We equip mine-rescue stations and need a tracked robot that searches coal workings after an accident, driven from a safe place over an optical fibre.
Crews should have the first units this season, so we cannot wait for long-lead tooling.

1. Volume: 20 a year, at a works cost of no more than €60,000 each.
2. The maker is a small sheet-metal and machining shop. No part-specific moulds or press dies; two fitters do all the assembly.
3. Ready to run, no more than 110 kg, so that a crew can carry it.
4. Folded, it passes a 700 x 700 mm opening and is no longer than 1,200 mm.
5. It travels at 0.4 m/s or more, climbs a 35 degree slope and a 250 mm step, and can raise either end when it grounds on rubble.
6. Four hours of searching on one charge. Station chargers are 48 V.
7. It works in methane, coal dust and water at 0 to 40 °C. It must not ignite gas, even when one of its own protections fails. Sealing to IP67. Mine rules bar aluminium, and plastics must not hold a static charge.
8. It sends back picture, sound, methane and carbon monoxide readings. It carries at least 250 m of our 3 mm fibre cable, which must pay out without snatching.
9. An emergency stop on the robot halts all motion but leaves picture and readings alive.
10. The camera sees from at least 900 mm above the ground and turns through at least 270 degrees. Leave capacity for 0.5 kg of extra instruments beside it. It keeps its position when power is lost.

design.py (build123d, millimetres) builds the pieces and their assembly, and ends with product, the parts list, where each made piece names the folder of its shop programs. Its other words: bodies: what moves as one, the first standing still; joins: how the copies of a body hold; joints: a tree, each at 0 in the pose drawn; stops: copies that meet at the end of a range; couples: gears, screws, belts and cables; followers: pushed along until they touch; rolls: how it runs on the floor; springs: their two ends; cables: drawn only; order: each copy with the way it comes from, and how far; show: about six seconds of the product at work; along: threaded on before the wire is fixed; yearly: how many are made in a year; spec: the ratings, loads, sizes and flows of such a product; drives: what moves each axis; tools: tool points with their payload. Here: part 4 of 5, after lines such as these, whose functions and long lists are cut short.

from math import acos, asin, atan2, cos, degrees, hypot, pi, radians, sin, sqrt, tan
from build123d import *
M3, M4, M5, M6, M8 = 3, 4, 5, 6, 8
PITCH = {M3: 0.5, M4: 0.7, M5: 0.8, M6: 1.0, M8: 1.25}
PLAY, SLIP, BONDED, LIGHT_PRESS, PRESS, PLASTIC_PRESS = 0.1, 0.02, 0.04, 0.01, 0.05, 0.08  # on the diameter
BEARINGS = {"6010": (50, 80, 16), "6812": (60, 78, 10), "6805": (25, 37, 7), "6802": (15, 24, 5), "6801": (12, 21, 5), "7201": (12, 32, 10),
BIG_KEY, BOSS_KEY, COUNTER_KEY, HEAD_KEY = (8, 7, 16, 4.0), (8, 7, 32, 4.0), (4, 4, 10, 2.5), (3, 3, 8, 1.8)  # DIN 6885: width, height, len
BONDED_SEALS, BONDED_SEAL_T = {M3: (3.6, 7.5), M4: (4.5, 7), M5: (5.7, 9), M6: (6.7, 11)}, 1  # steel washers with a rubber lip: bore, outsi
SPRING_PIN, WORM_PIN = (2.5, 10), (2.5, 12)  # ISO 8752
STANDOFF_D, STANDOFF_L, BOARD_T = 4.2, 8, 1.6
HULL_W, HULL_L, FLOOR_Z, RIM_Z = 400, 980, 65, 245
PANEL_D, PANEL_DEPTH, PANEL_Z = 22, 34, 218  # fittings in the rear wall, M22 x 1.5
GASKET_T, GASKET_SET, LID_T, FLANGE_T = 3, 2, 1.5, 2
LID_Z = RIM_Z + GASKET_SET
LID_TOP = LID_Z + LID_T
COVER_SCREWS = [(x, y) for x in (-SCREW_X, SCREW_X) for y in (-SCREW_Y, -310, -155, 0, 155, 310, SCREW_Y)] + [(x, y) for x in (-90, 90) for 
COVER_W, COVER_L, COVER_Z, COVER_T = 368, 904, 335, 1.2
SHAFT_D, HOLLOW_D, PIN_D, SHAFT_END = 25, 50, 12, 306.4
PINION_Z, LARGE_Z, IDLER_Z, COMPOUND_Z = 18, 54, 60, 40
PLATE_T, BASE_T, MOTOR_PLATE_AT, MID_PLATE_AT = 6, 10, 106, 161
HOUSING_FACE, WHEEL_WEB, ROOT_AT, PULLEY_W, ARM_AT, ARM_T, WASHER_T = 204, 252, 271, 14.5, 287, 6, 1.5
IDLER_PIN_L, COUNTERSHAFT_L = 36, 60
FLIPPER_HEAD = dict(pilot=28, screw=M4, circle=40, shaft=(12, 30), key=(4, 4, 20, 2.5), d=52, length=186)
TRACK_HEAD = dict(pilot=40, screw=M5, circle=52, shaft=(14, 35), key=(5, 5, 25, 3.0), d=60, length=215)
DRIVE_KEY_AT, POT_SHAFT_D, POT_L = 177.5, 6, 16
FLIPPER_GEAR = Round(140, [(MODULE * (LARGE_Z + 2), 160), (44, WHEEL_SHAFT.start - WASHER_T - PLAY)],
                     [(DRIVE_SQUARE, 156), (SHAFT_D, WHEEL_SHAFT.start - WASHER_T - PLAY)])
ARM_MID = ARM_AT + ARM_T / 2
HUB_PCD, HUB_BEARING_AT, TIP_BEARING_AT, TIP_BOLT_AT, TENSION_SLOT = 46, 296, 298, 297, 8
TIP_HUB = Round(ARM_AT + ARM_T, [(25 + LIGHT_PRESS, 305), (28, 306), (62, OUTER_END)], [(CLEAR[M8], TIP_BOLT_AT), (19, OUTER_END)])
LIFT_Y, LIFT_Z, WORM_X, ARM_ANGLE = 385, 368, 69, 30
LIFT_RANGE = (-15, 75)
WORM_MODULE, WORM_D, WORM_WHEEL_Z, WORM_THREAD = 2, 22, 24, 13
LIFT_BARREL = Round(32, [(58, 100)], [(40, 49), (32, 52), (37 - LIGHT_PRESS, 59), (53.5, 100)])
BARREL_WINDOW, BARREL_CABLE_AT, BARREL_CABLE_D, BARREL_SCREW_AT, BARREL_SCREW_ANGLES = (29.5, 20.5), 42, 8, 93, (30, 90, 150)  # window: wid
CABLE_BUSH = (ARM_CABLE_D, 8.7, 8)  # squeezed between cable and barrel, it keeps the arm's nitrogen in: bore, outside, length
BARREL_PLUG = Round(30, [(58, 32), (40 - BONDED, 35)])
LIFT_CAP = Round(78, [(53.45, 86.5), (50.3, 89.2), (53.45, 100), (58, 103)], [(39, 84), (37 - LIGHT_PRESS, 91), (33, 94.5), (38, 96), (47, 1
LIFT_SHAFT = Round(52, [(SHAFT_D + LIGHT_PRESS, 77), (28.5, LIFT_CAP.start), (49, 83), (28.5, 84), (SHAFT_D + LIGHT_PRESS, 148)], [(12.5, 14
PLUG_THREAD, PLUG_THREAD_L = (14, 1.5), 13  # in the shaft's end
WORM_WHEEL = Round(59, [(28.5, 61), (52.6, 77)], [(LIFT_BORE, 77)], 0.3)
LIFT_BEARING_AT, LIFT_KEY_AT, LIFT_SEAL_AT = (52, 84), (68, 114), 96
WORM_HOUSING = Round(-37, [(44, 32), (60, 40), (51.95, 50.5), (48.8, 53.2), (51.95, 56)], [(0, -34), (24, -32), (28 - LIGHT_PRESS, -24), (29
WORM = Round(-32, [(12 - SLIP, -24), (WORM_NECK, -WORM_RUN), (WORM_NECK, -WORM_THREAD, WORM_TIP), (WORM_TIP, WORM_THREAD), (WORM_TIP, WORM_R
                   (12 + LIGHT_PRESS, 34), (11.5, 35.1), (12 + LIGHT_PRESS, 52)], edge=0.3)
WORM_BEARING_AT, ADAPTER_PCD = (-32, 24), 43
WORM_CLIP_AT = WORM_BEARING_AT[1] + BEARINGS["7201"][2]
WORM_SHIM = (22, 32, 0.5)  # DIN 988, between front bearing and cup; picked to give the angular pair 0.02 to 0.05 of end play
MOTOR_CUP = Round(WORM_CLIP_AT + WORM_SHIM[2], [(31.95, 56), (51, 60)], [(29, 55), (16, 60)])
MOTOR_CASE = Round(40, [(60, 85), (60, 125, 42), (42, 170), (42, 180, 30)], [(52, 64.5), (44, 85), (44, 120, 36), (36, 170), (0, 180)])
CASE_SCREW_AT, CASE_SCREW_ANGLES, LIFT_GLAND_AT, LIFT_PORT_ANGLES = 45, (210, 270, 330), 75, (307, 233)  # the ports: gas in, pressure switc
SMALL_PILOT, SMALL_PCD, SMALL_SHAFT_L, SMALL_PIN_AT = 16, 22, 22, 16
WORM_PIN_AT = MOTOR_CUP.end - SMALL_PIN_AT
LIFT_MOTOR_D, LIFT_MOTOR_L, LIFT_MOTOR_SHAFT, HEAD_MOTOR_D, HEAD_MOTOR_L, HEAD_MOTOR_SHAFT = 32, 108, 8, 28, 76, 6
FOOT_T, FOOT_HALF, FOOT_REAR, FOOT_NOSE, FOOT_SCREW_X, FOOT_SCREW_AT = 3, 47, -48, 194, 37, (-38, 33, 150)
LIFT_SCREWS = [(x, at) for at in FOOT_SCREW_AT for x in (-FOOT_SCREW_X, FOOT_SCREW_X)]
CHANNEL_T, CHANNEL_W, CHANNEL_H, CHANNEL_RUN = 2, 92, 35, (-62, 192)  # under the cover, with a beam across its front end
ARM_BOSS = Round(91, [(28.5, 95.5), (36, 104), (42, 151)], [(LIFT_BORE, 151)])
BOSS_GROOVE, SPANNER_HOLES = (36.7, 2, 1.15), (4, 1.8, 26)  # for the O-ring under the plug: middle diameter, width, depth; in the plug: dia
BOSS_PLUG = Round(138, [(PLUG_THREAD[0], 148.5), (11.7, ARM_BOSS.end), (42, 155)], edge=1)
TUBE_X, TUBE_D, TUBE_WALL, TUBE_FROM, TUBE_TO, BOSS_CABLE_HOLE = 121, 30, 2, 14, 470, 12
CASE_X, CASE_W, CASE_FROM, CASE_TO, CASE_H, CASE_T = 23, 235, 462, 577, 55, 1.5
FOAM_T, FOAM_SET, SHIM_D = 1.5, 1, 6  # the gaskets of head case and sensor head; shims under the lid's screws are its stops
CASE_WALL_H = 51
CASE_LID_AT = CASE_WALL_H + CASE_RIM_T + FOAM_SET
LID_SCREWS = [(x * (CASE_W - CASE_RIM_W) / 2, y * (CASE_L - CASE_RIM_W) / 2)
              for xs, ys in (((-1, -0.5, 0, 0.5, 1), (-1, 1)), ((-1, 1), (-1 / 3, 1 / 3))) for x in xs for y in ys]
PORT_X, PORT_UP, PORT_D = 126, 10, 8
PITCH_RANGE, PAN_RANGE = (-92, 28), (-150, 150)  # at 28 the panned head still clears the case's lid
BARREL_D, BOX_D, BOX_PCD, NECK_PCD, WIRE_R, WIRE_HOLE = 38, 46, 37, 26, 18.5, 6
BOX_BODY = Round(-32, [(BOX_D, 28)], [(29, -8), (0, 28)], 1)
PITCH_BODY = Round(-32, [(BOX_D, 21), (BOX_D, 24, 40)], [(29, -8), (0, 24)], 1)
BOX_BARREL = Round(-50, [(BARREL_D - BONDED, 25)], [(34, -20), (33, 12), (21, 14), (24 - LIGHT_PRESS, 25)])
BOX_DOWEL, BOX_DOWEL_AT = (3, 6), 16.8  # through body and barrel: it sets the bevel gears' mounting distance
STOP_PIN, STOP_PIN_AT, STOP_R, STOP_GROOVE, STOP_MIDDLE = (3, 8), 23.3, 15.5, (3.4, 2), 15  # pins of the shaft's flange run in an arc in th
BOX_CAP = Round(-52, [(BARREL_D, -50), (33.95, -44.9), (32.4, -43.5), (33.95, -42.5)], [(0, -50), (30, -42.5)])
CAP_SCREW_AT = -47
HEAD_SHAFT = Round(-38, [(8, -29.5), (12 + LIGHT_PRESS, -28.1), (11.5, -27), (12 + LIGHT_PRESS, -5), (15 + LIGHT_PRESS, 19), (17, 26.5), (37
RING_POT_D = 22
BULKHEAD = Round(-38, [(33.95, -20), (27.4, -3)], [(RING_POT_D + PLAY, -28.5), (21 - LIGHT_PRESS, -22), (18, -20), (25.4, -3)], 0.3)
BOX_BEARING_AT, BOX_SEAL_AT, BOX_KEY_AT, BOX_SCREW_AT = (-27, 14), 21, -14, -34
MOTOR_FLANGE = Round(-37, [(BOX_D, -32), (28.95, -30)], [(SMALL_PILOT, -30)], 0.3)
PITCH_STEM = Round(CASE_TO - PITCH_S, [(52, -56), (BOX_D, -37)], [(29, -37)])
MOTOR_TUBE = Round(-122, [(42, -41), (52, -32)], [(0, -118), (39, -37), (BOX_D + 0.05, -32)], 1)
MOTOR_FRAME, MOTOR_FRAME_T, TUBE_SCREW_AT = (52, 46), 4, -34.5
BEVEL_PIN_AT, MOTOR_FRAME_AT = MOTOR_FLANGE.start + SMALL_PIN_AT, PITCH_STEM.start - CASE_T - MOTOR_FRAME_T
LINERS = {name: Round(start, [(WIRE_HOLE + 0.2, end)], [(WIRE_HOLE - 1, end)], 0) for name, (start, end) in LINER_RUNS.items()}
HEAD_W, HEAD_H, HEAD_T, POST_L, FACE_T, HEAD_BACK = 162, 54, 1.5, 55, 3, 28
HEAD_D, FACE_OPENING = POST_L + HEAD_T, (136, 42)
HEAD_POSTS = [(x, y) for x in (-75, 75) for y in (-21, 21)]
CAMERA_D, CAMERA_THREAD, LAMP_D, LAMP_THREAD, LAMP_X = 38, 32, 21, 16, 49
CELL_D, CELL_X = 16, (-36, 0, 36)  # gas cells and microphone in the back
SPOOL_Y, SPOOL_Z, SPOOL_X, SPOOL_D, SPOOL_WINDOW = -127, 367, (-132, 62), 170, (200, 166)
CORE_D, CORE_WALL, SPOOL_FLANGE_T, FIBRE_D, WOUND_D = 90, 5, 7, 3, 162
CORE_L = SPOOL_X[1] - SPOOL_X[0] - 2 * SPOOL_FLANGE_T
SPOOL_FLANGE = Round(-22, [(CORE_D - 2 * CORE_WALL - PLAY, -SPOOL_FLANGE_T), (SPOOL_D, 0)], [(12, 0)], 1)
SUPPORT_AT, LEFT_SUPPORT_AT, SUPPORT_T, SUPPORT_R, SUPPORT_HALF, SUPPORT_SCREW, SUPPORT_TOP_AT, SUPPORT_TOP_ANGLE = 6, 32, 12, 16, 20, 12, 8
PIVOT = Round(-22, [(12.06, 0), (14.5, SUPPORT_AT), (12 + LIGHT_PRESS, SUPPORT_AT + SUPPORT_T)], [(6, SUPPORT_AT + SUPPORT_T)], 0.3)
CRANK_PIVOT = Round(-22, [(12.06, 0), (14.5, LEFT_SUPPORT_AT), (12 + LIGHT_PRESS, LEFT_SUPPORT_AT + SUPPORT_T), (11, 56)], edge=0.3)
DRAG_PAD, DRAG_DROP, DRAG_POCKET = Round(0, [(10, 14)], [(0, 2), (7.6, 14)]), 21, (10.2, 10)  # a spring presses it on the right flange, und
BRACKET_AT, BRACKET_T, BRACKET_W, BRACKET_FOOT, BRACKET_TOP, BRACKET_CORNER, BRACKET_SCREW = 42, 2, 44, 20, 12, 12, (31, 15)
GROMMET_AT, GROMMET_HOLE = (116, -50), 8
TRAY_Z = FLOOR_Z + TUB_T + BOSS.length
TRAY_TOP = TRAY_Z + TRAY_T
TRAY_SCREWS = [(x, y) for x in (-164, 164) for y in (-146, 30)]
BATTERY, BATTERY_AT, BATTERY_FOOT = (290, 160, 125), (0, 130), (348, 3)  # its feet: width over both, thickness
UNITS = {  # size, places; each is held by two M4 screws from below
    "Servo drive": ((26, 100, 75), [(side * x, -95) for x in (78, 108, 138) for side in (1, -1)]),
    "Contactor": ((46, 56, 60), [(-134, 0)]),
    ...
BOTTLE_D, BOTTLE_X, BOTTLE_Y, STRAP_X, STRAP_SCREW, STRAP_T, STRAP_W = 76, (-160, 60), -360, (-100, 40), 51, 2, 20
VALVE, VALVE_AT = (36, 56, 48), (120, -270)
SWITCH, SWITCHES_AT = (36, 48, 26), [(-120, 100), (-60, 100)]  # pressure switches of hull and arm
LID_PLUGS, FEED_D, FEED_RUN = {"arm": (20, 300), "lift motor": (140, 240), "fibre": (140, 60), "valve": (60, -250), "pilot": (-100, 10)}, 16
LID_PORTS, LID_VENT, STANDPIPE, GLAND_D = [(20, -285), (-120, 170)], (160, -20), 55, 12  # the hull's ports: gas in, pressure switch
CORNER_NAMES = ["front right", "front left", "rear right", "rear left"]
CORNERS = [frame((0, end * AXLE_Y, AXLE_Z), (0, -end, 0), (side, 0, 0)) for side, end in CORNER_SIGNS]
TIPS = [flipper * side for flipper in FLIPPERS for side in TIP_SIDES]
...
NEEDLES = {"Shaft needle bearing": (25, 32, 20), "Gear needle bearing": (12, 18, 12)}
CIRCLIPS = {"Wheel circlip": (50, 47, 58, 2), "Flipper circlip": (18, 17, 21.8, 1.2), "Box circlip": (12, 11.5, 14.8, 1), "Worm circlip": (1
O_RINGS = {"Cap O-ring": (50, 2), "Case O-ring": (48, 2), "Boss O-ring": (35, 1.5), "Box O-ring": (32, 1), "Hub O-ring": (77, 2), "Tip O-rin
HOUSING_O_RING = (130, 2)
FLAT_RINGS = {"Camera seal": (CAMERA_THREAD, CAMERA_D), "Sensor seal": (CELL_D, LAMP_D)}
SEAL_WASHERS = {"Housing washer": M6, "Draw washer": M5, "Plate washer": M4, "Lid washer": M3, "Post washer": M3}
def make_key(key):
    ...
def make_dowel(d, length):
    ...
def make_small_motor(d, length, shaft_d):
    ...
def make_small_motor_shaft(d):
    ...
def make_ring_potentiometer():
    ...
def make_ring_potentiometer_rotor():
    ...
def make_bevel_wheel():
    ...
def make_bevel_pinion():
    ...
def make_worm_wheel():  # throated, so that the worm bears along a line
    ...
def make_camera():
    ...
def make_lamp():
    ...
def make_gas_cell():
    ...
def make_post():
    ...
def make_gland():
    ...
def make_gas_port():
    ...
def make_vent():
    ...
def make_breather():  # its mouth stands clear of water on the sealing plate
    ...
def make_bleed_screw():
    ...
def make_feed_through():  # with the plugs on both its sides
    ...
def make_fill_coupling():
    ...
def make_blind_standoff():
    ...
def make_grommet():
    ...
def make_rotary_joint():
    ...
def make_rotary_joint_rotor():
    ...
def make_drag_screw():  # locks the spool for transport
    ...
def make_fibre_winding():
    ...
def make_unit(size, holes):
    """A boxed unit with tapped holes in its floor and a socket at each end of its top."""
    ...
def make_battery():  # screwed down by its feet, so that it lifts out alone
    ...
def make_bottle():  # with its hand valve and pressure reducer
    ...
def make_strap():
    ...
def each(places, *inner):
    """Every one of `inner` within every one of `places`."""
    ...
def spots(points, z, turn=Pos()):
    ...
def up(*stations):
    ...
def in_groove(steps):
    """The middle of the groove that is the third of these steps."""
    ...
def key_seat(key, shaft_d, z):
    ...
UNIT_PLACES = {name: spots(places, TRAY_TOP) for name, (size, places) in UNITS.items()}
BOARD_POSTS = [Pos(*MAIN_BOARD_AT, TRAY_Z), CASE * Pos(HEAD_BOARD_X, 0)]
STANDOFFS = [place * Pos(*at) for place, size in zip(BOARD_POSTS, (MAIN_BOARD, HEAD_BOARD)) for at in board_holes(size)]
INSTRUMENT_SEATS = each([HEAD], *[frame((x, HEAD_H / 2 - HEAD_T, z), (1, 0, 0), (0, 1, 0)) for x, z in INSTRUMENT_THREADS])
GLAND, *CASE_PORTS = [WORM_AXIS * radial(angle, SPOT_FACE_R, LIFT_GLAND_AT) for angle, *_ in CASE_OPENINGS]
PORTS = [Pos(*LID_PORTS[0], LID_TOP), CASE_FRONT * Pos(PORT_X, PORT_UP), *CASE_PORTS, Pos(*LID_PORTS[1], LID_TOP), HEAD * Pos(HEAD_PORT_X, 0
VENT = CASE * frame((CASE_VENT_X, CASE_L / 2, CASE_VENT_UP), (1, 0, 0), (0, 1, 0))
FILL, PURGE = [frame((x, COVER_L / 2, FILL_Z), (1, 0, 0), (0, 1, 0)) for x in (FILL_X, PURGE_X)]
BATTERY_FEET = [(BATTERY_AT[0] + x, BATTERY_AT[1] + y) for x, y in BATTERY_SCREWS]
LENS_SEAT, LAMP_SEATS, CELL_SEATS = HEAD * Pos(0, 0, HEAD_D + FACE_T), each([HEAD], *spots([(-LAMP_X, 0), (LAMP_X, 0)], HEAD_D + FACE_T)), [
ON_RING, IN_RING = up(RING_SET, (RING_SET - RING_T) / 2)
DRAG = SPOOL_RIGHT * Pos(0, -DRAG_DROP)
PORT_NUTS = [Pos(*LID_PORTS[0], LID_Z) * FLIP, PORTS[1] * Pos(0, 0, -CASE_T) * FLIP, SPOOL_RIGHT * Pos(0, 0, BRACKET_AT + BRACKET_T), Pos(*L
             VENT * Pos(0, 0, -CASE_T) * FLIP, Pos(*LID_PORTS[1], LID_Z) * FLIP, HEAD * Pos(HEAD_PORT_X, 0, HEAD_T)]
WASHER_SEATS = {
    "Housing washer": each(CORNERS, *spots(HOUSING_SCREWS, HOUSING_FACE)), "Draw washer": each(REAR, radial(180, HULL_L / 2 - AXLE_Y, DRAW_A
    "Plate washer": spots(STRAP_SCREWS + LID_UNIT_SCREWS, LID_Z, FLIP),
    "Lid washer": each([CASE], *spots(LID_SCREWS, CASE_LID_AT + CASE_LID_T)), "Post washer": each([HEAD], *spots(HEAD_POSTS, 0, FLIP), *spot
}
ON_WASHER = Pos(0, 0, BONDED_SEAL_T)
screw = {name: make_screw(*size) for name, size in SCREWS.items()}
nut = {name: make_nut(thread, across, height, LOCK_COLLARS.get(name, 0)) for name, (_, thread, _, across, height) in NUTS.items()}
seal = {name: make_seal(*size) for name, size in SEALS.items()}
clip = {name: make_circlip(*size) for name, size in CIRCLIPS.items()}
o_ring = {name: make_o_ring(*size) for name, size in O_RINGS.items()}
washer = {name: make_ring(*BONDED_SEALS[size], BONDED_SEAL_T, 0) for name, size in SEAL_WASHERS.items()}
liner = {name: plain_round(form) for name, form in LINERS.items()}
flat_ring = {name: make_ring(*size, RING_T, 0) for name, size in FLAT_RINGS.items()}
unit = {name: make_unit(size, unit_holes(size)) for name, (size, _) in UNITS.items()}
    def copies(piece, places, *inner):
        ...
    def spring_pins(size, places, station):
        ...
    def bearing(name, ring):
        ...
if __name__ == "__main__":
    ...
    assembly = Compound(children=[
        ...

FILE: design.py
        *copies(make_tip_hub(), TIPS, TIP_HUB.at),  # Tip hub
        *copies(screw["Tip bolt"], TIPS[0::2], *up(TIP_BOLT_AT)),  # Tip bolt
        *copies(nut["Tip nut"], TIPS[1::2], *up(TIP_BOLT_AT)),  # Tip nut

        Pos(0, 0, TRAY_Z) * make_tray(),  # Tray-1
        *copies(screw["Tray screw"], spots(TRAY_SCREWS, TRAY_TOP)),  # Tray screw
        Pos(*BATTERY_AT, TRAY_Z) * make_battery(),  # Battery-1
        *copies(screw["Battery screw"], spots(BATTERY_FEET, TRAY_Z + BATTERY_FOOT[1])),  # Battery screw
        *copies(unit["Servo drive"], UNIT_PLACES["Servo drive"]),  # Servo drive
        *copies(unit["Contactor"], UNIT_PLACES["Contactor"]),  # Contactor
        *copies(unit["Fuse holder"], UNIT_PLACES["Fuse holder"]),  # Fuse holder
        *copies(unit["Converter"], UNIT_PLACES["Converter"]),  # Converter
        *copies(unit["Fibre modem"], UNIT_PLACES["Fibre modem"]),  # Fibre modem
        *copies(unit["Safety barrier"], UNIT_PLACES["Safety barrier"]),  # Safety barrier
        *copies(unit["Pressure sensor"], UNIT_PLACES["Pressure sensor"]),  # Pressure sensor
        *copies(unit["Oxygen sensor"], UNIT_PLACES["Oxygen sensor"]),  # Oxygen sensor
        *copies(screw["Unit screw"], spots([hole for size, places in UNITS.values() for at in places for hole in unit_holes(size, at)], TRAY_Z, FLIP)),  # Unit screw
        *copies(make_ring(M3, STANDOFF_D, STANDOFF_L, 0), STANDOFFS[:4]),  # Standoff
        *copies(make_blind_standoff(), STANDOFFS[4:] + INSTRUMENT_SEATS),  # Blind standoff
        BOARD_POSTS[0] * Pos(0, 0, STANDOFF_L) * make_control_board(),  # Control board-1
        BOARD_POSTS[1] * Pos(0, 0, STANDOFF_L) * make_head_board(),  # Head board-1
        *copies(screw["Board screw"], STANDOFFS, *up(STANDOFF_L + BOARD_T)),  # Board screw

        Pos(0, 0, RIM_Z - (GASKET_T - GASKET_SET) / 2) * make_hull_gasket(),  # Hull gasket-1
        Pos(0, 0, LID_Z) * make_sealing_plate(),  # Sealing plate-1
        *copies(make_feed_through(), spots(LID_PLUGS.values(), LID_TOP)),  # Feed-through
        *copies(nut["Feed-through nut"], spots(LID_PLUGS.values(), LID_Z, FLIP)),  # Feed-through nut
        GLAND * make_gland(),  # Gland-1
        *copies(nut["Gland nut"], [FILL, PURGE], Pos(0, 0, -COVER_T) * FLIP),  # Gland nut
        *copies(make_gas_port(), PORTS),  # Gas port
        *copies(nut["Port nut"], PORT_NUTS),  # Port nut
        VENT * make_vent(),  # Vent-1
        Pos(*LID_VENT, LID_TOP) * make_breather(),  # Breather-1
        FILL * make_fill_coupling(),  # Fill coupling-1
        PURGE * make_fill_coupling(),  # Purge coupling-1
        Pos(BOTTLE_X[0], BOTTLE_Y, LID_TOP + BOTTLE_D / 2) * Rot(0, 90, 0) * make_bottle(),  # Gas bottle-1
        *copies(make_strap(), [Pos(x, BOTTLE_Y, LID_TOP) for x in STRAP_X]),  # Bottle strap
        *copies(washer["Plate washer"], WASHER_SEATS["Plate washer"]),  # Plate washer
        *copies(screw["Strap screw"], WASHER_SEATS["Plate washer"][:4], ON_WASHER),  # Strap screw
        *copies(nut["Small nut"], spots(STRAP_SCREWS, LID_TOP + STRAP_T) + spots(BRACKET_SCREWS, COVER_Z - COVER_T, FLIP) + each([FOOT], *spots(LIFT_SCREWS, -COVER_T - CHANNEL_T, FLIP))),  # Small nut
        Pos(*VALVE_AT, LID_TOP) * make_unit(VALVE, unit_holes(VALVE)),  # Gas valve-1
        *copies(make_unit(SWITCH, unit_holes(SWITCH)), spots(SWITCHES_AT, LID_TOP)),  # Pressure switch
        *copies(screw["Valve screw"], WASHER_SEATS["Plate washer"][4:], ON_WASHER),  # Valve screw
        Pos(0, 0, LID_TOP) * make_cover_flange(),  # Cover flange-1
        COVER * make_cover(),  # Cover-1
        *copies(screw["Cover screw"], spots(COVER_SCREWS, LID_TOP + FLANGE_T)),  # Cover screw
        Pos(*GROMMET_AT, COVER_Z) * make_grommet(),  # Grommet-1

        *copies(make_spool_flange(), SPOOL_ENDS, SPOOL_FLANGE.at),  # Spool flange
        SPOOL_RIGHT * Pos(0, 0, -SPOOL_FLANGE_T - CORE_L) * make_spool_core(),  # Spool core-1
        SPOOL_RIGHT * Pos(0, 0, -SPOOL_FLANGE_T - CORE_L) * make_fibre_winding(),  # Fibre winding-1
        SPOOL_LEFT * CRANK_PIVOT.at * make_crank_pivot(),  # Crank pivot-1
        SPOOL_RIGHT * PIVOT.at * make_spool_pivot(),  # Spool pivot-1
        SPOOL_RIGHT * radial(90, PIVOT.inside[0][0] / 2 + SCREWS["Rotor screw"][2], SUPPORT_AT / 2) * screw["Rotor screw"],  # Rotor screw-1
        *copies(make_spool_support(), SUPPORTS),  # Spool support
        DRAG * make_drag_pad(),  # Drag pad-1
        DRAG * Pos(0, 0, DRAG_PAD.inside[0][1]) * make_drag_spring(),  # Drag spring-1
        *bearing("Spool bearing", 0),  # Spool bearing inner
        *bearing("Spool bearing", 1),  # Spool bearing outer
        *copies(screw["Support screw"], spots(SUPPORT_SCREWS, COVER_Z - COVER_T, FLIP)),  # Support screw
        SUPPORTS[0] * radial(SUPPORT_TOP_ANGLE, PIVOT.outside[-1][0] / 2, SUPPORT_TOP_AT) * make_drag_screw(),  # Drag screw-1
        SUPPORTS[1] * radial(SUPPORT_TOP_ANGLE, BEARINGS["6801"][1] / 2 + SCREWS["Support set screw"][2], SUPPORT_TOP_AT) * screw["Support set screw"],  # Support set screw-1
        SPOOL_RIGHT * make_rotary_joint(),  # Rotary joint-1
        SPOOL_RIGHT * make_rotary_joint_rotor(),  # Rotary joint rotor-1
        Pos(SPOOL_X[1] + BRACKET_AT, SPOOL_Y, COVER_Z) * make_joint_bracket(),  # Joint bracket-1
        *copies(screw["Bracket screw"], spots(BRACKET_SCREWS, COVER_Z + BRACKET_T)),  # Bracket screw

        FOOT * Pos(0, 0, -COVER_T) * Rot(0, 180, 0) * make_lift_channel(),  # Lift channel-1
        Pos(0, LIFT_Y - CHANNEL_RUN[1], COVER_Z - COVER_T) * Rot(90, 0, 0) * make_cover_beam(),  # Cover beam-1
        FOOT * make_lift_foot(),  # Lift foot-1
        FOOT * make_lift_bezel(),  # Lift bezel-1
        *copies(screw["Foot screw"], [FOOT], *spots(LIFT_SCREWS, FOOT_T)),  # Foot screw
        LIFT * LIFT_BARREL.at * make_lift_barrel(),  # Lift barrel-1
        LIFT * radial(270, LIFT_BARREL.inside[0][0] / 2 + 0.5, BARREL_CABLE_AT) * make_ring(*CABLE_BUSH),  # Cable bush-1
        LIFT * BARREL_PLUG.at * make_barrel_plug(),  # Barrel plug-1
        LIFT * LIFT_CAP.at * make_lift_cap(),  # Lift cap-1
        LIFT * Pos(0, 0, (LIFT_CAP.outside[0][1] + LIFT_CAP.outside[1][1]) / 2) * o_ring["Cap O-ring"],  # Cap O-ring-1
        *copies(screw["Cap screw"], [LIFT], *[radial(angle, LIFT_BARREL.d / 2, BARREL_SCREW_AT) for angle in BARREL_SCREW_ANGLES]),  # Cap screw
        LIFT * Pos(0, 0, LIFT_SEAL_AT) * seal["Lift seal"],  # Lift seal-1
        *bearing("Lift bearing", 0),  # Lift bearing inner
        *bearing("Lift bearing", 1),  # Lift bearing outer
        LIFTED * LIFT_SHAFT.at * make_lift_shaft(),  # Lift shaft-1
        LIFTED * key_seat(BIG_KEY, SHAFT_D, LIFT_KEY_AT[0]) * make_key(BIG_KEY),  # Lift key-1
        LIFTED * key_seat(BOSS_KEY, SHAFT_D, LIFT_KEY_AT[1]) * make_key(BOSS_KEY),  # Boss key-1
        LIFTED * WORM_WHEEL.at * make_worm_wheel(),  # Worm wheel-1
        WORM_AXIS * WORM_HOUSING.at * make_worm_housing(),  # Worm housing-1
        WORM_TURNED * WORM.at * make_worm(),  # Worm-1
        *spring_pins(WORM_PIN, [WORM_TURNED], WORM_PIN_AT),  # Worm pin
        WORM_TURNED * Pos(0, 0, WORM_CLIP_AT) * clip["Worm circlip"],  # Worm circlip-1
        *bearing("Worm rear bearing", 0),  # Worm rear bearing inner
        *bearing("Worm rear bearing", 1),  # Worm rear bearing outer
        *bearing("Worm front bearing", 0),  # Worm front bearing inner
        *bearing("Worm front bearing", 1),  # Worm front bearing outer
        WORM_AXIS * Pos(0, 0, WORM_CLIP_AT) * make_ring(WORM_SHIM[0], WORM_SHIM[1] - PLAY, WORM_SHIM[2], 0),  # Worm shim-1
        WORM_AXIS * MOTOR_CUP.at * make_motor_cup(),  # Motor cup-1
        *copies(screw["Cup screw"], [WORM_AXIS], *spots(ring_of(ADAPTER_PCD, 4), MOTOR_CUP.end)),  # Cup screw
        WORM_AXIS * Pos(0, 0, MOTOR_CUP.end) * Rot(0, 0, 45) * FLIP * make_small_motor(LIFT_MOTOR_D, LIFT_MOTOR_L, LIFT_MOTOR_SHAFT),  # Lift motor-1
        WORM_TURNED * Pos(0, 0, MOTOR_CUP.end) * FLIP * make_small_motor_shaft(LIFT_MOTOR_SHAFT),  # Lift motor shaft-1
        *copies(screw["Lift motor screw"], [WORM_AXIS], *spots(ring_of(SMALL_PCD, 4, 45), MOTOR_CUP.inside[0][1], FLIP)),  # Lift motor screw
        WORM_AXIS * Pos(0, 0, (WORM_HOUSING.outside[2][1] + WORM_HOUSING.outside[3][1]) / 2) * o_ring["Case O-ring"],  # Case O-ring-1
        WORM_AXIS * MOTOR_CASE.at * make_lift_motor_case(),  # Lift motor case-1
        *copies(screw["Motor case screw"], [WORM_AXIS], *[radial(angle, MOTOR_CASE.d / 2, CASE_SCREW_AT) for angle in CASE_SCREW_ANGLES]),  # Motor case screw

        LIFTED * ARM_BOSS.at * make_arm_boss(),  # Arm boss-1
        LIFTED * Pos(0, 0, ARM_BOSS.end - BOSS_GROOVE[2] + O_RINGS["Boss O-ring"][1] / 2) * o_ring["Boss O-ring"],  # Boss O-ring-1
        LIFTED * BOSS_PLUG.at * make_boss_plug(),  # Boss plug-1
        ARM * Pos(TUBE_X, -TUBE_FROM, 0) * Rot(90, 0, 0) * make_arm_tube(),  # Arm tube-1
        CASE * make_head_case(),  # Head case-1
        CASE * Pos(0, 0, CASE_WALL_H) * make_case_rim(),  # Case rim-1
        ARM * Pos(TUBE_X, -CASE_FROM - CASE_T, 0) * Rot(90, 0, 0) * make_tube_collar(),  # Tube collar-1
        CASE * Pos(0, 0, CASE_LID_AT - (FOAM_T + FOAM_SET) / 2) * make_lid_gasket(),  # Lid gasket-1
        *copies(make_ring(M3 + PLAY, SHIM_D, FOAM_SET, 0), [CASE], *spots(LID_SCREWS, CASE_LID_AT - FOAM_SET)),  # Lid shim
        CASE * Pos(0, 0, CASE_LID_AT) * make_case_lid(),  # Case lid-1
        *copies(washer["Lid washer"], WASHER_SEATS["Lid washer"]),  # Lid washer
        *copies(screw["Lid screw"], WASHER_SEATS["Lid washer"], ON_WASHER),  # Lid screw
        INPUTS[0] * Pos(0, 0, MOTOR_FRAME_AT) * make_motor_frame(),  # Motor frame-1
        INPUTS[0] * Pos(*WIRE_AT) * LINERS["Stem liner"].at * liner["Stem liner"],  # Stem liner-1
        INPUTS[0] * PITCH_STEM.at * make_pitch_stem(),  # Pitch stem-1
        *copies(screw["Stem screw"], INPUTS[:1], *spots(ring_of(BOX_PCD, 4, 45), MOTOR_FRAME_AT, FLIP)),  # Stem screw

        INPUTS[0] * PITCH_BODY.at * make_pitch_body(),  # Pitch body-1
        INPUTS[1] * BOX_BODY.at * make_pan_body(),  # Pan body-1
        *copies(make_box_barrel(), BOXES, BOX_BARREL.at),  # Box barrel
        *copies(make_dowel(*BOX_DOWEL), BOXES, radial(90, BOX_DOWEL_AT, 0)),  # Box dowel
        *copies(make_box_cap(), BOXES, BOX_CAP.at),  # Box cap
        *copies(o_ring["Box O-ring"], BOXES, in_groove(BOX_CAP.outside)),  # Box O-ring
        *copies(screw["Box cap screw"], BOXES, radial(90, BOX_CAP.outside[1][0] / 2 + SCREWS["Box cap screw"][2], CAP_SCREW_AT)),  # Box cap screw
        *copies(make_bulkhead(), BOXES, BULKHEAD.at),  # Bulkhead
        *copies(screw["Bulkhead screw"], BOXES, radial(90, RING_POT_D / 2 + SCREWS["Bulkhead screw"][2], BOX_SCREW_AT)),  # Bulkhead screw
        *bearing("Box front bearing", 0),  # Box front bearing inner
        *bearing("Box front bearing", 1),  # Box front bearing outer
        *bearing("Box rear bearing", 0),  # Box rear bearing inner
        *bearing("Box rear bearing", 1),  # Box rear bearing outer
        *copies(seal["Box seal"], BOXES, *up(BOX_SEAL_AT)),  # Box seal
        *copies(make_head_shaft(), OUTPUTS, HEAD_SHAFT.at),  # Head shaft
        *copies(make_dowel(*STOP_PIN), each(OUTPUTS[:1], *spots(STOP_HOLES[:2], STOP_PIN_AT)) + each(OUTPUTS[1:], *spots(STOP_HOLES[2:], STOP_PIN_AT))),  # Stop pin
        *copies(liner["Shaft liner"], OUTPUTS, LINERS["Shaft liner"].at),  # Shaft liner
        *copies(make_key(HEAD_KEY), OUTPUTS, key_seat(HEAD_KEY, PIN_D, BOX_KEY_AT)),  # Head key
        *copies(make_bevel_wheel(), OUTPUTS),  # Bevel wheel
        *copies(clip["Box circlip"], OUTPUTS, *up(BOX_BEARING_AT[0] - CIRCLIPS["Box circlip"][3])),  # Box circlip
        *copies(make_ring_potentiometer(), BOXES),  # Ring potentiometer
        *copies(make_ring_potentiometer_rotor(), OUTPUTS),  # Ring potentiometer rotor
        *copies(screw["Neck screw"], OUTPUTS, *spots(ring_of(NECK_PCD, 4, 45), NECK_AT, FLIP)),  # Neck screw
        *copies(make_motor_flange(), INPUTS, MOTOR_FLANGE.at),  # Motor flange
        INPUTS[1] * Pos(*WIRE_AT) * LINERS["Flange liner"].at * liner["Flange liner"],  # Flange liner-1
        *copies(screw["Flange screw"], INPUTS[1:], *spots(ring_of(BOX_PCD, 4, 45), MOTOR_FLANGE.start, FLIP)),  # Flange screw
        *copies(make_small_motor(HEAD_MOTOR_D, HEAD_MOTOR_L, HEAD_MOTOR_SHAFT), INPUTS, MOTOR_FLANGE.at),  # Head motor
        *copies(make_small_motor_shaft(HEAD_MOTOR_SHAFT), BEVEL_PINIONS, MOTOR_FLANGE.at),  # Head motor shaft
        *copies(screw["Head motor screw"], INPUTS, *spots(ring_of(SMALL_PCD, 2), MOTOR_FLANGE.end)),  # Head motor screw
        *copies(make_bevel_pinion(), BEVEL_PINIONS),  # Bevel pinion
        *spring_pins(SPRING_PIN, BEVEL_PINIONS, BEVEL_PIN_AT),  # Bevel pin
        INPUTS[1] * MOTOR_TUBE.at * make_pan_motor_tube(),  # Pan motor tube-1
        INPUTS[1] * MOTOR_TUBE.at * FLIP * make_bleed_screw(),  # Bleed screw-1
        *copies(screw["Tube screw"], INPUTS[1:], *[radial(angle, BOX_D / 2 + SCREWS["Tube screw"][2], TUBE_SCREW_AT) for angle in TUBE_SCREW_ANGLES]),  # Tube screw

        HEAD * make_sensor_housing(),  # Sensor housing-1
        PAN_BOX * Pos(0, 0, HEAD_SHAFT.end + HEAD_T) * make_nut_ring(),  # Nut ring-1
        *copies(make_post(), [HEAD], *spots(HEAD_POSTS, HEAD_T)),  # Post
        HEAD * Pos(0, 0, HEAD_D) * make_face_plate(),  # Face plate-1
        HEAD * Pos(0, 0, HEAD_D - FOAM_T) * make_face_gasket(),  # Face gasket-1
        *copies(washer["Post washer"], WASHER_SEATS["Post washer"]),  # Post washer
        *copies(screw["Post screw"], WASHER_SEATS["Post washer"], ON_WASHER),  # Post screw
        LENS_SEAT * IN_RING * flat_ring["Camera seal"],  # Camera seal-1
        *copies(flat_ring["Sensor seal"], CELL_SEATS + LAMP_SEATS, IN_RING),  # Sensor seal
        LENS_SEAT * ON_RING * make_camera(),  # Camera-1
        *copies(make_lamp(), LAMP_SEATS, ON_RING),  # Lamp
        *copies(make_gas_cell(), CELL_SEATS[::2], ON_RING),  # Gas cell
        CELL_SEATS[1] * ON_RING * make_gas_cell(),  # Microphone-1

        *copies(nut["Sensor nut"], [HEAD], *[Pos(x, 0, HEAD_T) for x in CELL_X], *[Pos(x, 0, HEAD_D) * FLIP for x in (-LAMP_X, LAMP_X)]),  # Sensor nut
        HEAD * Pos(0, 0, HEAD_D) * FLIP * nut["Camera nut"],  # Camera nut-1
    ])


ORANGE, ZINC, BRIGHT, DARK = "#e04a12 paint", "zinc steel", "steel", "blackened steel"
CREAM, PALE, BELT = "#c9c4a2 plastic", "#b4b5a2 plastic", "#d6d6c8 rubber"
SHEET, MILD, STRONG = "steel DC01", "mild steel S235", "structural steel S355"
FREE, SHAFTING, CASE_STEEL = "free-cutting steel 11SMnPb30", "alloy steel 42CrMo4", "case-hardening steel 16MnCr5"
MADE = {  # material, finish: pieces. Mine rules bar aluminium; plastics are antistatic grades
    (STRONG, ORANGE): ["Hull tub", "Hull side", "Sealing plate", "Lift foot", "Arm boss", "Arm tube"],
    (SHEET, ORANGE): ["Cover", "Cover flange", "Lift channel", "Cover beam", "Head case", "Case lid", "Sensor housing", "Joint bracket"],
    (MILD, ORANGE): ["Hull rim", "Rim boss", "Hull boss", "Threaded block", "Button guard", "Lift bezel", "Lift barrel", "Worm housing", "Tube collar", "Case rim", "Face plate", "Spool support"],
    (FREE, ORANGE): ["Barrel plug", "Lift cap", "Lift motor case", "Boss plug", "Pitch stem", "Pitch body", "Pan body", "Box barrel", "Box cap", "Motor flange", "Pan motor tube"],
    (SHEET, ZINC): ["Tray"],
    (MILD, ZINC): ["Base plate", "Rear base plate", "Drive plate", "Bridge plate", "Motor plate", "Outrigger", "Motor frame", "Nut ring", "Clamp ring"],
    (STRONG, "#5c5850 paint"): ["Flipper arm"],
    (FREE, ZINC): ["Bearing housing", "Baffle sleeve", "Baffle bush", "Short spacer", "Long spacer", "Shaft spacer", "Arm hub", "Motor cup", "Bulkhead", "Spool pivot", "Crank pivot"],
    (STRONG, "#8a8a84 zinc steel"): ["Hub cap"],
    (FREE, "#66665f zinc steel"): ["Tip hub"],
    (SHAFTING, DARK): ["Wheel shaft", "Flipper shaft", "Lift shaft", "Head shaft"],
    (SHAFTING, BRIGHT): ["Worm"],
    (CASE_STEEL, BRIGHT): ["Drive gear", "Idler gear", "Flipper gear", "Counter pinion", "Counter wheel", "Pinion", "Track pinion"],
    ("stainless steel 304", "stainless steel"): ["Drag spring"],
    ("acetal (POM)", CREAM): ["Main wheel", "Root pulley", "Idle pulley", "Tip pulley", "Drag pad"],  # it keeps its size, and the belts their pitch, in the wet
    ("acetal (POM)", PALE): ["Track baffle", "Track runner"],
    ("PVC", "#ece6dc plastic"): ["Spool flange", "Spool core"],
    ("rubber NBR", "black rubber"): ["Rubber baffle"],
    ("foam", "black rubber"): ["Hull gasket", "Lid gasket", "Face gasket"],  # closed-cell EPDM
    ("FR4", "green plastic"): ["Control board", "Head board"],
}


def bought(name, finish, material, grams, *threads, **more):
    return {"bought": name, "finish": finish, "material": material, "grams": grams, **({"threads": list(threads)} if threads else {}), **more}


def thread(male, d, pitch, z0, z1, at=(0, 0)):
    return {"male": male, "d": d, "pitch": pitch, "from": [*at, z0], "to": [*at, z1]}


def tappings(size, points, depth):
    return [thread(False, size, PITCH[size], 0, depth, at) for at in points]


def boxed(name, unit, grams, finish="dark grey paint"):
    return bought(name, finish, "steel", grams, *tappings(M4, unit_holes(UNITS[unit][0]), 2 * M4))


def fitting(name, finish, grams):
    return bought(name, finish, "stainless steel", grams, thread(True, PANEL_D, 1.5, 0, -10))


FLIPPER_MOTOR = "brushless gear motor 48 V 150 W 3000 rpm, planetary head 52 mm 91:1 30 Nm (45 Nm peak), with holding brake and encoder"
TRACK_MOTOR = "brushless gear motor 48 V 400 W 3000 rpm, frame 60, planetary head 60 mm 25:1 44 Nm (70 Nm peak), with holding brake and encoder"
LIFT_MOTOR = "DC gear motor 24 V 45 W 8000 rpm, planetary head 32 mm 159:1 6 Nm, cross-drilled shaft, with multi-turn absolute encoder"
HEAD_MOTOR = "DC gear motor 24 V 5 W 5000 rpm, planetary head 28 mm 246:1 1.4 Nm, cross-drilled shaft"
POT, RING_POT = "conductive plastic potentiometer 22 mm 5k, endless", "hollow-shaft potentiometer 22 x 8 mm 5k"
JOINT = "fibre optic rotary joint, one channel, IP67"
SMALL_THREADS = tappings(M3, ring_of(SMALL_PCD, 4), -6)
BEARING_GRAMS = {"6010": (100, 160), "6812": (40, 66), "7201": (14, 22), "7001": (8, 13)}
pieces = {name: {"folder": name.lower().replace(" ", "_"), "material": material, "finish": finish} for (material, finish), names in MADE.items() for name in names}
pieces["Boss plug"]["threads"] = [thread(True, *PLUG_THREAD, 0, BOSS_PLUG.z(BOSS_PLUG.outside[0][1]))]
pieces["Lift shaft"]["threads"] = [thread(False, *PLUG_THREAD, LIFT_SHAFT.length, LIFT_SHAFT.length - PLUG_THREAD_L)]
pieces |= {name: {"bought": f"{standard} M{size}x{length}", "finish": DARK} for name, (standard, size, length) in SCREWS.items()}
pieces |= {name: {"bought": sold} if sold.startswith("ISO") else bought(sold, ZINC, "steel", round((0.866 * across**2 - 0.785 * d**2) * height / 127), thread(False, d, pitch, 0, height))
           for name, (sold, d, pitch, across, height) in NUTS.items()}
for name, number in BEARING_PLACES.items():
    for ring, grams in zip(("inner", "outer"), BEARING_GRAMS.get(number, (0, 0))):
        sold = f"angular contact ball bearing {number} B" if number.startswith("7") else f"ball bearing {number}-2RS"
        pieces[f"{name} {ring}"] = bought(sold + " %d x %d x %d" % BEARINGS[number], BRIGHT, "bearing steel", grams) if grams else {"bought": f"BEARING {number}"}
pieces |= {name: bought("radial shaft seal %d x %d x %d NBR" % size, "black rubber", "rubber NBR", round(size[1] * size[2] / 18)) for name, size in SEALS.items()}
pieces |= {name: bought("drawn cup needle bearing HK%d%d" % size[::2], BRIGHT, "bearing steel", round(size[1] * size[2] / 20)) for name, size in NEEDLES.items()}
pieces |= {name: bought(f"circlip DIN 471 {size[0]}", DARK, "spring steel", round((size[2]**2 - size[1]**2) * size[3] / 170, 1), flexible=True) for name, size in CIRCLIPS.items()}
pieces |= {name: {"bought": "ORING %gx%g" % size} for name, size in O_RINGS.items()}
pieces |= {name: bought("flat sealing ring %d x %d x 1" % size, "black rubber", "rubber NBR", round(size[0] / 80, 1)) for name, size in FLAT_RINGS.items()}
pieces |= {name: {"bought": "ISO2338 %dx%d" % size} for name, size in (("Box dowel", BOX_DOWEL), ("Stop pin", STOP_PIN))}
pieces |= {name: bought("parallel key DIN 6885 A %d x %d x %d" % key[:3], BRIGHT, "steel C45", round(key[0] * key[1] * key[2] / 140, 1))
           for name, key in (("Drive key", BIG_KEY), ("Lift key", BIG_KEY), ("Boss key", BOSS_KEY), ("Counter key", COUNTER_KEY), ("Head key", HEAD_KEY))}
pieces |= {name: bought(f"bonded seal washer M{size}, %g x %g x 1" % BONDED_SEALS[size], ZINC, "steel", round(0.06 * size, 1)) for name, size in SEAL_WASHERS.items()}
pieces |= {name: bought("spring pin ISO 8752 %g x %g" % size, DARK, "spring steel", 0.2) for name, size in (("Worm pin", WORM_PIN), ("Bevel pin", SPRING_PIN))}
pieces |= {name: bought("silicone sleeving 5 x 0.6", "white rubber", "silicone", round(form.length / 100, 1)) for name, form in LINERS.items()}
pieces |= {
    "Idler pin": bought(f"hardened and ground pin 12 h5 x {IDLER_PIN_L}", BRIGHT, "bearing steel", 32),
    "Countershaft": bought(f"hardened and ground pin 12 h5 x {COUNTERSHAFT_L}", BRIGHT, "bearing steel", 53),
    "Housing O-ring": bought("O-ring %d x %d NBR" % HOUSING_O_RING, "black rubber", "rubber NBR", 1.6),
    "Worm wheel": bought("throated worm wheel CuSn12Ni, module 2, 24 teeth, for a right-handed single worm of 22, bored 25 and keyed", "bronze", "phosphor bronze", 170),
    "Thrust washer": bought("bronze thrust washer 26 x 44 x 1.5", "bronze", "phosphor bronze", 13),
    "Coupling": bought("clamp-type beam coupling 16 x 20, bores 6 and 6", "stainless steel", "stainless steel", 22),
    "Wheel sleeve": bought("spacer sleeve 6.6 x 10 x 24", ZINC, "steel", 8),
    "Lid shim": bought("shim ring DIN 988 3 x 6 x 1", BRIGHT, "steel", 0.2),
    "Worm shim": bought("shim ring DIN 988 %g x %g x %g" % WORM_SHIM, BRIGHT, "steel", 1.7),
    "Blind standoff": bought(f"blind self-clinching standoff M3 x {STANDOFF_L}", ZINC, "steel", 0.5, thread(False, M3, PITCH[M3], STANDOFF_L, STANDOFF_L - 5.5)),
    "Panel seal": bought("flat sealing ring 22 x 28 x 1.5", "black rubber", "rubber NBR", 0.5),
    "Carrying handle": bought("sprung folding handle 1 kN, steel, 112 wide inside, with stop at 90 degrees, plate drilled for two M6 screws 72 apart", ZINC, "steel", 250),
    "Cable bush": bought("rubber cable bush %g x %g x %g" % CABLE_BUSH, "black rubber", "rubber NBR", 0.4),
    "Standoff": {"bought": f"STANDOFF M3x{STANDOFF_L}"},
    "Gland": {"bought": "GLAND M12"},
    "Main track": bought("polyurethane timing belt T20 x 2240, 54 wide, steel cords, guide rib, 5 mm tread and welded chevron cleats, antistatic", BELT, "TPU", 1930),
    "Flipper belt": bought("polyurethane timing belt T10 x 1120, 38 wide, steel cords, guide rib and welded cleats, antistatic", BELT, "TPU", 320),
    "Flipper motor": bought(FLIPPER_MOTOR, "black paint", "steel", 1700, *tappings(M4, head_screws(FLIPPER_HEAD), -8)), "Flipper motor shaft": bought(FLIPPER_MOTOR, BRIGHT, "steel", 50),
    "Track motor": bought(TRACK_MOTOR, "black paint", "steel", 2700, *tappings(M5, head_screws(TRACK_HEAD), -12)), "Track motor shaft": bought(TRACK_MOTOR, BRIGHT, "steel", 70),
    "Lift motor": bought(LIFT_MOTOR, "black paint", "steel", 420, *SMALL_THREADS), "Lift motor shaft": bought(LIFT_MOTOR, BRIGHT, "steel", 12),
    "Head motor": bought(HEAD_MOTOR, "black paint", "steel", 190, *SMALL_THREADS), "Head motor shaft": bought(HEAD_MOTOR, BRIGHT, "steel", 7),
    "Potentiometer": bought(POT, "blue plastic", "PBT-GF30", 20, thread(True, *POT_THREAD, 0, PLATE_T)), "Potentiometer shaft": bought(POT, BRIGHT, "stainless steel", 6),
    "Ring potentiometer": bought(RING_POT, "blue plastic", "PBT-GF30", 5), "Ring potentiometer rotor": bought(RING_POT, "black plastic", "PBT-GF30", 1),
    "Bevel wheel": bought("case-hardened straight bevel gear module 1, 24 teeth, of a matched 2:1 set", BRIGHT, CASE_STEEL, 25),
    "Bevel pinion": bought("case-hardened straight bevel gear module 1, 12 teeth, of a matched 2:1 set, with cross hole", BRIGHT, CASE_STEEL, 11),
    "Camera": bought("low-light colour camera 24 V 2 W behind toughened glass, with sound input, M32 case", "#16181c plastic", "stainless steel", 90, thread(True, CAMERA_THREAD, 1.5, 0, -8)),
    "Lamp": bought("LED lamp 24 V 3 W, M16 case", "white plastic", "stainless steel", 20, thread(True, LAMP_THREAD, 1.5, 0, -8)),
    "Gas cell": bought("gas sensor 24 V 0.5 W (methane; carbon monoxide) behind a sintered filter and a watertight membrane that lets gas through, M16 case, IP67", "stainless steel", "stainless steel", 25, thread(True, CELL_D, 1.5, 0, -12)),
    "Microphone": bought("microphone 24 V 0.5 W, M16 case", "stainless steel", "stainless steel", 25, thread(True, CELL_D, 1.5, 0, -12)),
    "Post": bought("hexagon spacer M3 x 55", ZINC, "steel", 10, thread(False, M3, PITCH[M3], 0, 8), thread(False, M3, PITCH[M3], POST_L, POST_L - 8)),
    "Gas port": bought("self-closing quick coupling M8 x 0.75 for gas hose 4, with seal", "chrome", "brass", 8, thread(True, PORT_D, 0.75, 0, -7)),
    "Vent": bought("sintered breather M8 x 0.75 with seal and hose barb", "brass", "brass", 5, thread(True, PORT_D, 0.75, 0, -7)),
    "Breather": bought("sintered breather on a standpipe, with rain cap, M8 x 0.75 with seal and hose barb", "brass", "brass", 30, thread(True, PORT_D, 0.75, 0, -7)),
    "Bleed screw": bought("bleed screw M5 with captive seal", "brass", "brass", 3, thread(True, M5, PITCH[M5], 0, -5)),
    "Feed-through": bought("gas-tight bulkhead connector M16 x 1.5 with seal and two plugs, IP67 (the fibre's is optical)", "chrome", "brass", 35, thread(True, FEED_D, 1.5, 0, -8)),
    "Purge coupling": bought("purge coupling M12 x 1.5 with check valve and cap", "chrome", "stainless steel", 25, thread(True, GLAND_D, 1.5, 0, -9)),
    "Pressure switch": bought("diaphragm pressure switch, closed over 200 Pa, for intrinsically safe circuits, IP67", "grey plastic", "PBT-GF30", 45, *tappings(M4, unit_holes(SWITCH), 2 * M4)),
    "Fill coupling": bought("filling coupling M12 x 1.5 with check valve and cap", "chrome", "stainless steel", 25, thread(True, GLAND_D, 1.5, 0, -9)),
    "Grommet": bought("rubber grommet 3.5 x 8", "black rubber", "rubber NBR", 1),
    "Stop button": fitting("emergency stop button 22 mm, 24 V 6 A, IP67", "red plastic", 45), "Key switch": fitting("key switch 22 mm, gold contacts, IP67", "chrome", 60),
    "Charge socket": fitting("charging socket 22 mm with cap, 60 V 10 A, IP67", "black plastic", 40), "Purge valve": fitting("purge and relief valve M22, opens at 2 kPa", "brass", 70),
    "Battery": bought("LiFePO4 battery 48 V 20 Ah in a flameproof case, with protection circuit, thermistor, 40 A fuse, two-pole isolating relay worked by an intrinsically safe pilot loop, "
                      "and a charge port with its own 10 A fuse and relay", "#30507a paint", "steel", 10000),
    "Servo drive": boxed("brushless servo drive 48 V 15 A, 30 A peak, CAN, with brake output", "Servo drive", 190),
    "Contactor": boxed("DC contactor 48 V 80 A, coil 24 V 3 W", "Contactor", 220, "black plastic"),
    "Fuse holder": boxed("fuse block with negative busbar and 58 V fuses, 2 x 20 A, 4 x 7.5 A and 5 A", "Fuse holder", 110, "black plastic"),
    "Converter": boxed("DC converter 48 V to 24 V 150 W", "Converter", 220),
    "Fibre modem": boxed("fibre modem for video, sound and CAN, 24 V 4 W", "Fibre modem", 110),
    "Safety barrier": boxed("intrinsic safety barrier, 24 V", "Safety barrier", 90, "blue plastic"),
    "Pressure sensor": boxed("differential pressure sensor 0 to 2 kPa, 3.3 V", "Pressure sensor", 25, "black plastic"),
    "Oxygen sensor": boxed("oxygen sensor 0 to 25%, 3.3 V", "Oxygen sensor", 35, "white plastic"),
    "Gas valve": bought("solenoid valve 24 V 2 W with flow control, intrinsically safe", "brass", "brass", 220, *tappings(M4, unit_holes(VALVE), 2 * M4)),
    "Gas bottle": bought("nitrogen bottle 0.8 l with hand valve, filling port and pressure reducer", "black paint", "steel", 1700),
    "Bottle strap": bought("rubber-lined saddle clamp DIN 1593 76", ZINC, "steel", 74),
    "Rotary joint": bought(JOINT, "chrome", "stainless steel", 45, thread(True, PORT_D, 0.75, BRACKET_AT, 52)), "Rotary joint rotor": bought(JOINT, "chrome", "stainless steel", 8),
    "Drag screw": bought("thumb screw M4 x 25 with nylon tip and locking patch", "black plastic", "steel", 6, thread(True, M4, PITCH[M4], 0, 25)),
    "Fibre winding": bought("optical fibre cable 3 mm, 300 m", "#f0b822 plastic", "TPU", 2100),
}


def nth(name, k, per=1):
    """The copies of a piece that belong to unit k, which has `per` of them."""
    return [f"{name}-{k * per + i + 1}" for i in range(per)]


def one(*names, k=0):
    return [f"{name}-{k + 1}" for name in names]


def rings_of(name, k=0):
    return one(f"{name} inner", f"{name} outer", k=k)


def point(place, *at):
    return [round(v, 3) for v in (place * Pos(*at)).position]


def way(place, *toward):
    return [round(b - a, 3) for a, b in zip(place.position, (place * Pos(*toward)).position)]


bodies, joints, couples, drives, joins = {"hull": []}, [], [], [], []
AXLE = [1, 0, 0]


def hinge(name, on, copies, at, axis=AXLE, **more):
    bodies[name] = copies
    joints.append({"name": name, "type": "hinge", "on": on, "moves": name, "at": at, "axis": axis, **more})


def couple(follows, drive, between, **how):
    couples.append({"follows": follows, "drive": drive, "between": between, **how})


def join(kind, first, others):
    joins.extend([first, other, kind] for other in others)


def seat(name, k, shaft, housing, inner="press", outer="press"):
    for ring, mate, kind in zip(rings_of(name, k), (shaft, housing), (inner, outer)):
        join(kind, mate, [ring])


# Corners: wheel, flipper and their gears. Tracks and belts run round, but are listed with what carries their pulleys
for k, corner in enumerate(CORNER_NAMES):
    wheel, flipper, counter, motor, idle = (f"{corner} {part}" for part in ("wheel", "flipper", "compound gear", "flipper motor", "idle pulley"))
    hinge(wheel, "hull", [*one("Wheel shaft", "Flipper seal", "Wheel circlip", "Main wheel", "Root pulley", "Clamp ring", k=k), *nth("Wheel bearing inner", k, 2), *nth("Shaft needle bearing", k, 2),
                          *nth("Wheel screw", k, 6), *nth("Wheel sleeve", k, 6), *(one("Drive key", "Drive gear", k=k) if k < 2 else one("Shaft spacer", k=k - 2))], point(CORNERS[k], 0, 0, HOUSING_FACE))
    hinge(flipper, "hull", [*one("Flipper shaft", "Flipper gear", "Flipper circlip", "Potentiometer shaft", "Coupling", "Flipper arm", "Flipper belt", "Arm hub", "Hub bearing inner",
                                 "Hub cap", "End screw", "Tip bolt", "Tip nut", k=k), *nth("Thrust washer", k, 2), *nth("Hub screw", k, 6), *nth("Tip hub", k, 2),
                            *nth("Tip bearing inner", k, 2)], point(CORNERS[k], 0, 0, ARM_MID), range=[-180, 180])
    hinge(counter, "hull", [*one("Counter pinion", "Counter key", "Counter wheel", k=k), *nth("Gear needle bearing", k, 2)], point(COMPOUNDS[k], 0, 0, FLIPPER_GEAR.start))
    hinge(motor, "hull", one("Flipper motor shaft", "Pinion", "Pinion screw", "Pinion bearing inner", k=k), point(MOTORS[k], 0, 0, 0))
    hinge(idle, flipper, one("Idle pulley", "Hub O-ring", "Hub bearing outer", k=k), point(CORNERS[k], 0, 0, HUB_BEARING_AT))
    for i, side in enumerate(("outer", "inner")):
        hinge(f"{corner} {side} tip", flipper, one("Tip pulley", "Tip O-ring", "Tip bearing outer", k=2 * k + i), point(TIPS[2 * k + i], 0, 0, TIP_BEARING_AT))
        seat("Tip bearing", 2 * k + i, *one("Tip hub", "Tip pulley", k=2 * k + i))
        seat("Wheel bearing", 2 * k + i, *one("Wheel shaft", "Bearing housing", k=k))
    if k > 1:
        couple(wheel, f"{CORNER_NAMES[k - 2]} wheel", [f"Main wheel-{k + 1}", f"Main wheel-{k - 1}"], belt=f"Main track-{k - 1}")
    belt, (outer_tip, inner_tip) = f"Flipper belt-{k + 1}", nth("Tip pulley", k, 2)
    couple(f"{corner} inner tip", wheel, [inner_tip, f"Root pulley-{k + 1}"], belt=belt)
    couple(idle, f"{corner} inner tip", [f"Idle pulley-{k + 1}", inner_tip], belt=belt)
    couple(f"{corner} outer tip", idle, [outer_tip, f"Idle pulley-{k + 1}"], belt=belt)
    couple(counter, flipper, one("Counter pinion", "Flipper gear", k=k), ratio=-LARGE_Z / PINION_Z)
    couple(motor, counter, one("Pinion", "Counter wheel", k=k), ratio=-COMPOUND_Z / PINION_Z)
    # 0.48 N m x 91 x 0.7 = 30 N m at the head, x 6.67 x 0.94; the drive's steady limit is set to 100 N m
    drives.append({"joint": flipper, "by": one("Flipper motor", "Flipper motor shaft", k=k), "rated": 100, "peak": 185, "speed": 29, "brake": True})
    seat("Hub bearing", k, *one("Arm hub", "Idle pulley", k=k))
    join("clamp", f"Coupling-{k + 1}", one("Flipper shaft", "Potentiometer shaft", k=k))
    join("press", f"Bearing housing-{k + 1}", one("Wheel seal", k=k))
    join("press", f"Wheel shaft-{k + 1}", nth("Shaft needle bearing", k, 2) + one("Flipper seal", k=k))
    join("press", f"Counter pinion-{k + 1}", nth("Gear needle bearing", k, 2) + one("Counter wheel", k=k))
    join("glue", f"Motor plate-{k + 1}", nth("Long spacer", k, 2) + one("Countershaft", k=k))  # retaining compound keeps them on the bench-built drive
    seat("Pinion bearing", k, *one("Pinion", "Outrigger", k=k))

# Track drives
for k, corner in enumerate(CORNER_NAMES[:2]):
    wheel, idler, motor = (f"{corner} {part}" for part in ("wheel", "idler", "track motor"))
    hinge(idler, "hull", [f"Idler gear-{k + 1}", f"Gear needle bearing-{k + 9}"], point(IDLERS[k], 0, 0, DRIVE_KEY_AT))
    hinge(motor, "hull", one("Track motor shaft", "Track pinion", k=k) + one("Pinion screw", "Pinion bearing inner", k=k + 4), point(MOTORS[k + 4], 0, 0, 0))
    couple(idler, wheel, one("Idler gear", "Drive gear", k=k), ratio=-LARGE_Z / IDLER_Z)
    couple(motor, idler, one("Track pinion", "Idler gear", k=k), ratio=-IDLER_Z / PINION_Z)
    # 1.27 N m x 25 x 0.9 x 3 x 0.94 = 80 N m; the peak asks 43 N m of the head; 40 rpm gives 0.48 m/s
    drives.append({"joint": wheel, "by": one("Track motor", "Track motor shaft", k=k), "rated": 70, "peak": 120, "speed": 240, "brake": True})
    join("press", f"Idler gear-{k + 1}", [f"Gear needle bearing-{k + 9}"])
    join("glue", f"Drive plate-{k + 1}", one("Idler pin", k=k))  # retaining compound keeps it on the bench-built drive
    seat("Pinion bearing", k + 4, *one("Track pinion", "Base plate", k=k), outer="glue")  # a retaining compound that can be parted, against creep


def box_fixed(k):
    return [*one("Box barrel", "Box dowel", "Box cap", "Box O-ring", "Box cap screw", "Bulkhead", "Bulkhead screw", "Box front bearing outer", "Box rear bearing outer", "Box seal", k=k),
            *one("Ring potentiometer", "Motor flange", "Head motor", k=k), *nth("Head motor screw", k, 2)]


STOP_PINS = [["Stop pin-1", "Stop pin-2"], ["Stop pin-3"]]


def box_output(k):
    return one("Head shaft", "Shaft liner", "Head key", "Bevel wheel", "Box circlip", "Box front bearing inner", "Box rear bearing inner", "Ring potentiometer rotor", k=k) + nth("Neck screw", k, 4) + STOP_PINS[k]


# Arm and head
hinge("lift", "hull", [*one("Lift shaft", "Worm wheel", "Arm boss", "Boss O-ring", "Boss plug", "Arm tube", "Head case", "Case rim", "Case lid", "Motor frame", "Pitch stem", "Pitch body", "Head board"),
                       *one("Tube collar", "Lid gasket", "Stem liner"), *(copy for name in ("Lid shim", "Lid washer", "Lid screw") for copy in nth(name, 0, len(LID_SCREWS))),
                       *one("Lift key", "Boss key"), *nth("Lift bearing inner", 0, 2), *nth("Stem screw", 0, 4), *nth("Blind standoff", 0, 4), *nth("Board screw", 1, 4),
                       "Gas port-2", "Port nut-2", "Vent-1", "Port nut-5", *box_fixed(0)], point(LIFT, 0, 0, WORM_X), [-1, 0, 0], range=list(LIFT_RANGE))
hinge("worm", "hull", one("Worm", "Worm pin", "Worm circlip", "Lift motor shaft", "Worm front bearing inner", "Worm rear bearing inner"), point(WORM_AXIS, 0, 0, 0), way(WORM_AXIS, 0, 0, 1))
couple("worm", "lift", one("Worm", "Worm wheel"), ratio=-WORM_WHEEL_Z)
hinge("pitch", "lift", [*box_output(0), *box_fixed(1), *one("Pan body", "Flange liner", "Pan motor tube", "Bleed screw"), *nth("Flange screw", 0, 4), *nth("Tube screw", 0, 2)],
      point(PITCH_BOX, 0, 0, 0), way(PITCH_BOX, 0, 0, 1), range=list(PITCH_RANGE))
hinge("pan", "pitch", [*box_output(1), *one("Sensor housing", "Nut ring", "Face gasket", "Face plate", "Camera", "Microphone"), *nth("Post", 0, 4), *nth("Post screw", 0, 8), *nth("Blind standoff", 1, 4), *nth("Post washer", 0, 8),
                       *nth("Lamp", 0, 2), *nth("Gas cell", 0, 2), *nth("Sensor nut", 0, 5), *nth("Sensor seal", 0, 5), "Camera nut-1", "Camera seal-1", "Gas port-6", "Port nut-7"],
      point(PAN_BOX, 0, 0, 0), way(PAN_BOX, 0, 0, 1), range=list(PAN_RANGE))
stops = [{"joint": joint, "at": end, "between": pair} for joint, ends, pairs in (
    ("lift", LIFT_RANGE, [one("Lift shaft", "Lift cap")] * 2), ("pitch", PITCH_RANGE, [[pin, "Box barrel-1"] for pin in STOP_PINS[0]]), ("pan", PAN_RANGE, [[*STOP_PINS[1], "Box barrel-2"]] * 2))
    for end, pair in zip(ends, pairs)]
# 6 N m x 24 x 0.33 (the worm at a friction of 0.17) = 47 N m. The motor has no brake: the worm, with 5.2 degrees of lead, and the gearhead hold the arm
drives.append({"joint": "lift", "by": one("Lift motor", "Lift motor shaft"), "rated": 40, "peak": 55, "speed": 12, "brake": True})
